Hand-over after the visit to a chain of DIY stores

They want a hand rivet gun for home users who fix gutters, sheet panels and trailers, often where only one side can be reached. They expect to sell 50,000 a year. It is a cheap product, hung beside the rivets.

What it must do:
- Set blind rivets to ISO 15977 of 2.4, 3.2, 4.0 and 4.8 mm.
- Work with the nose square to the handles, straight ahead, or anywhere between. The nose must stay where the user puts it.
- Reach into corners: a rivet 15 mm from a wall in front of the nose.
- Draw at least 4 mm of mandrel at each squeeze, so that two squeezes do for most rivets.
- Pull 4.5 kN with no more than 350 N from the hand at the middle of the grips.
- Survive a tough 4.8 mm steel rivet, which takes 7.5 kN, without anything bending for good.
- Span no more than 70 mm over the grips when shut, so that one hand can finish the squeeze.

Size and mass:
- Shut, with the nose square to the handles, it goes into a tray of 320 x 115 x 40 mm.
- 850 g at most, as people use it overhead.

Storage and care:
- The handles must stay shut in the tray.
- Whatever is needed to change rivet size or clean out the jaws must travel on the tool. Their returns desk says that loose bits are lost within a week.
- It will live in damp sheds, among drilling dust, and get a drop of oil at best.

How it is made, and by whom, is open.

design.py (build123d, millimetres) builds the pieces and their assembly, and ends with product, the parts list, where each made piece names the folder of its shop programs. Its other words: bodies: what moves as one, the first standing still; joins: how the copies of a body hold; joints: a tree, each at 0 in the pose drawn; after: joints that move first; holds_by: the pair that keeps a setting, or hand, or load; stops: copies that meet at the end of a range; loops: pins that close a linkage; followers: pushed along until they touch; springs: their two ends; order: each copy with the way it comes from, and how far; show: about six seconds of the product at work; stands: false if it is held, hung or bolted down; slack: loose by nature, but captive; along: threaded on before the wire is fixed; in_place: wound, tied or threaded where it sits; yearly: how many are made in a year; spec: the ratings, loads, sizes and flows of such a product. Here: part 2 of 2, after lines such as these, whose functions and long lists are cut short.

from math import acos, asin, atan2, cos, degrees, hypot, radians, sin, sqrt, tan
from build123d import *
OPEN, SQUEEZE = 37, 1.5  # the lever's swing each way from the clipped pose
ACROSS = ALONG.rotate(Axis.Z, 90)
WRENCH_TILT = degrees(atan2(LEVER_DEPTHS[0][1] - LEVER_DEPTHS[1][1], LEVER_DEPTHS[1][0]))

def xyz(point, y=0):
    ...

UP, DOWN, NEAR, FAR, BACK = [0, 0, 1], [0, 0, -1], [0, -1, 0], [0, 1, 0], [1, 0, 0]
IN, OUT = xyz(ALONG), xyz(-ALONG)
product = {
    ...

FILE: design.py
    "order": [
        {"put": ["Frame-1"]},
        {"group": "case", "steps": [
            {"put": ["Jaw case-1"]},
            {"put": ["Jaw-1"], "from": UP, "travel": 55},
            {"put": ["Jaw-2"], "from": UP, "travel": 55},
            {"put": ["Pusher-1"], "from": UP, "travel": 50},
            {"put": ["Jaw spring-1"], "from": UP, "travel": 45},
            {"put": ["Retaining screw-1"], "from": UP, "travel": 10}]},
        {"group": "rocker", "steps": [
            {"put": ["Rocker-1"]},
            {"put": ["Heel trunnion-1"], "from": NEAR, "travel": 25}]},
        {"group": "head", "steps": [
            {"put": ["Head-1"]},
            {"put": ["@case"], "from": UP, "travel": 60},
            {"put": ["@rocker"], "path": [[16.5, 0, 0], [0, 0, -45]]},
            {"put": ["Pivot pin-2"], "from": NEAR, "travel": 35},
            {"put": ["Pivot clip-2"], "from": [-1, 0, 0], "travel": 35},
            {"put": ["Nosepiece 40-1"], "from": DOWN, "travel": 15},
            {"put": ["Lock nut-1"], "from": xyz(-ACROSS), "travel": 45}]},
        {"put": ["Wear plate-1"], "from": OUT, "travel": 10},
        {"put": ["Disc spring-1"], "from": OUT, "travel": 10},
        {"put": ["@head"], "from": OUT, "travel": 20},
        {"put": ["Swivel sleeve-1"], "from": IN, "travel": 70},
        {"put": ["Push rod-1"], "from": IN, "travel": 95},
        {"put": ["Handle spring-1"], "from": UP, "travel": 60},
        {"put": ["Spring pin-1"], "from": NEAR, "travel": 35},
        {"put": ["Spring pin clip-1"], "from": [-1, 0, 0], "travel": 100},
        {"group": "grip", "steps": [
            {"put": ["Upper grip-1"]},
            {"put": ["Wrench-1"], "from": xyz(-Vector(1, 0).rotate(Axis.Z, WRENCH_TILT)), "travel": 45}]},
        {"group": "lever", "steps": [
            {"put": ["Lever-1"]},
            {"put": ["Lever trunnion-1"], "from": NEAR, "travel": 25},
            {"put": ["@grip"], "from": BACK, "travel": 120}]},
        {"put": ["@lever"], "from": xyz(ACROSS), "travel": 60},  # the T-slot slides over the rod's head
        {"put": ["Pivot pin-1"], "from": NEAR, "travel": 35},
        {"put": ["Pivot clip-1"], "from": [-1, 0, 0], "travel": 40},
        {"put": ["Lower grip-1"], "from": BACK, "travel": 100},
        {"put": ["Handle clip-1"], "in_place": "opened"},  # its ends are sprung apart and drop into the lug
        {"put": ["Nosepiece 48-1", "Nosepiece 32-1", "Nosepiece 24-1"], "from": DOWN, "travel": 20},
    ],
    "show": [
        {"move": {"lever": -SQUEEZE}, "seconds": 0.3}, {"move": {"clip": 130}, "seconds": 0.6},
        {"move": {"lever": OPEN}, "seconds": 0.8}, {"move": {"lever": 0}, "seconds": 1},
        {"move": {"swivel": 180}, "seconds": 1.5},
        {"move": {"lever": OPEN}, "seconds": 0.8}, {"move": {"lever": 0}, "seconds": 1},
    ],
    "stands": False,
    "spec": {"size": [315, None, 102], "grams": 815,
             "work": [{"drive": "lever", "by": "hand", "out": "case", "travel": 6, "newtons": 4500}],
             "loads": [{"joint": "lever", "newtons": 350}]},  # the squeeze
}
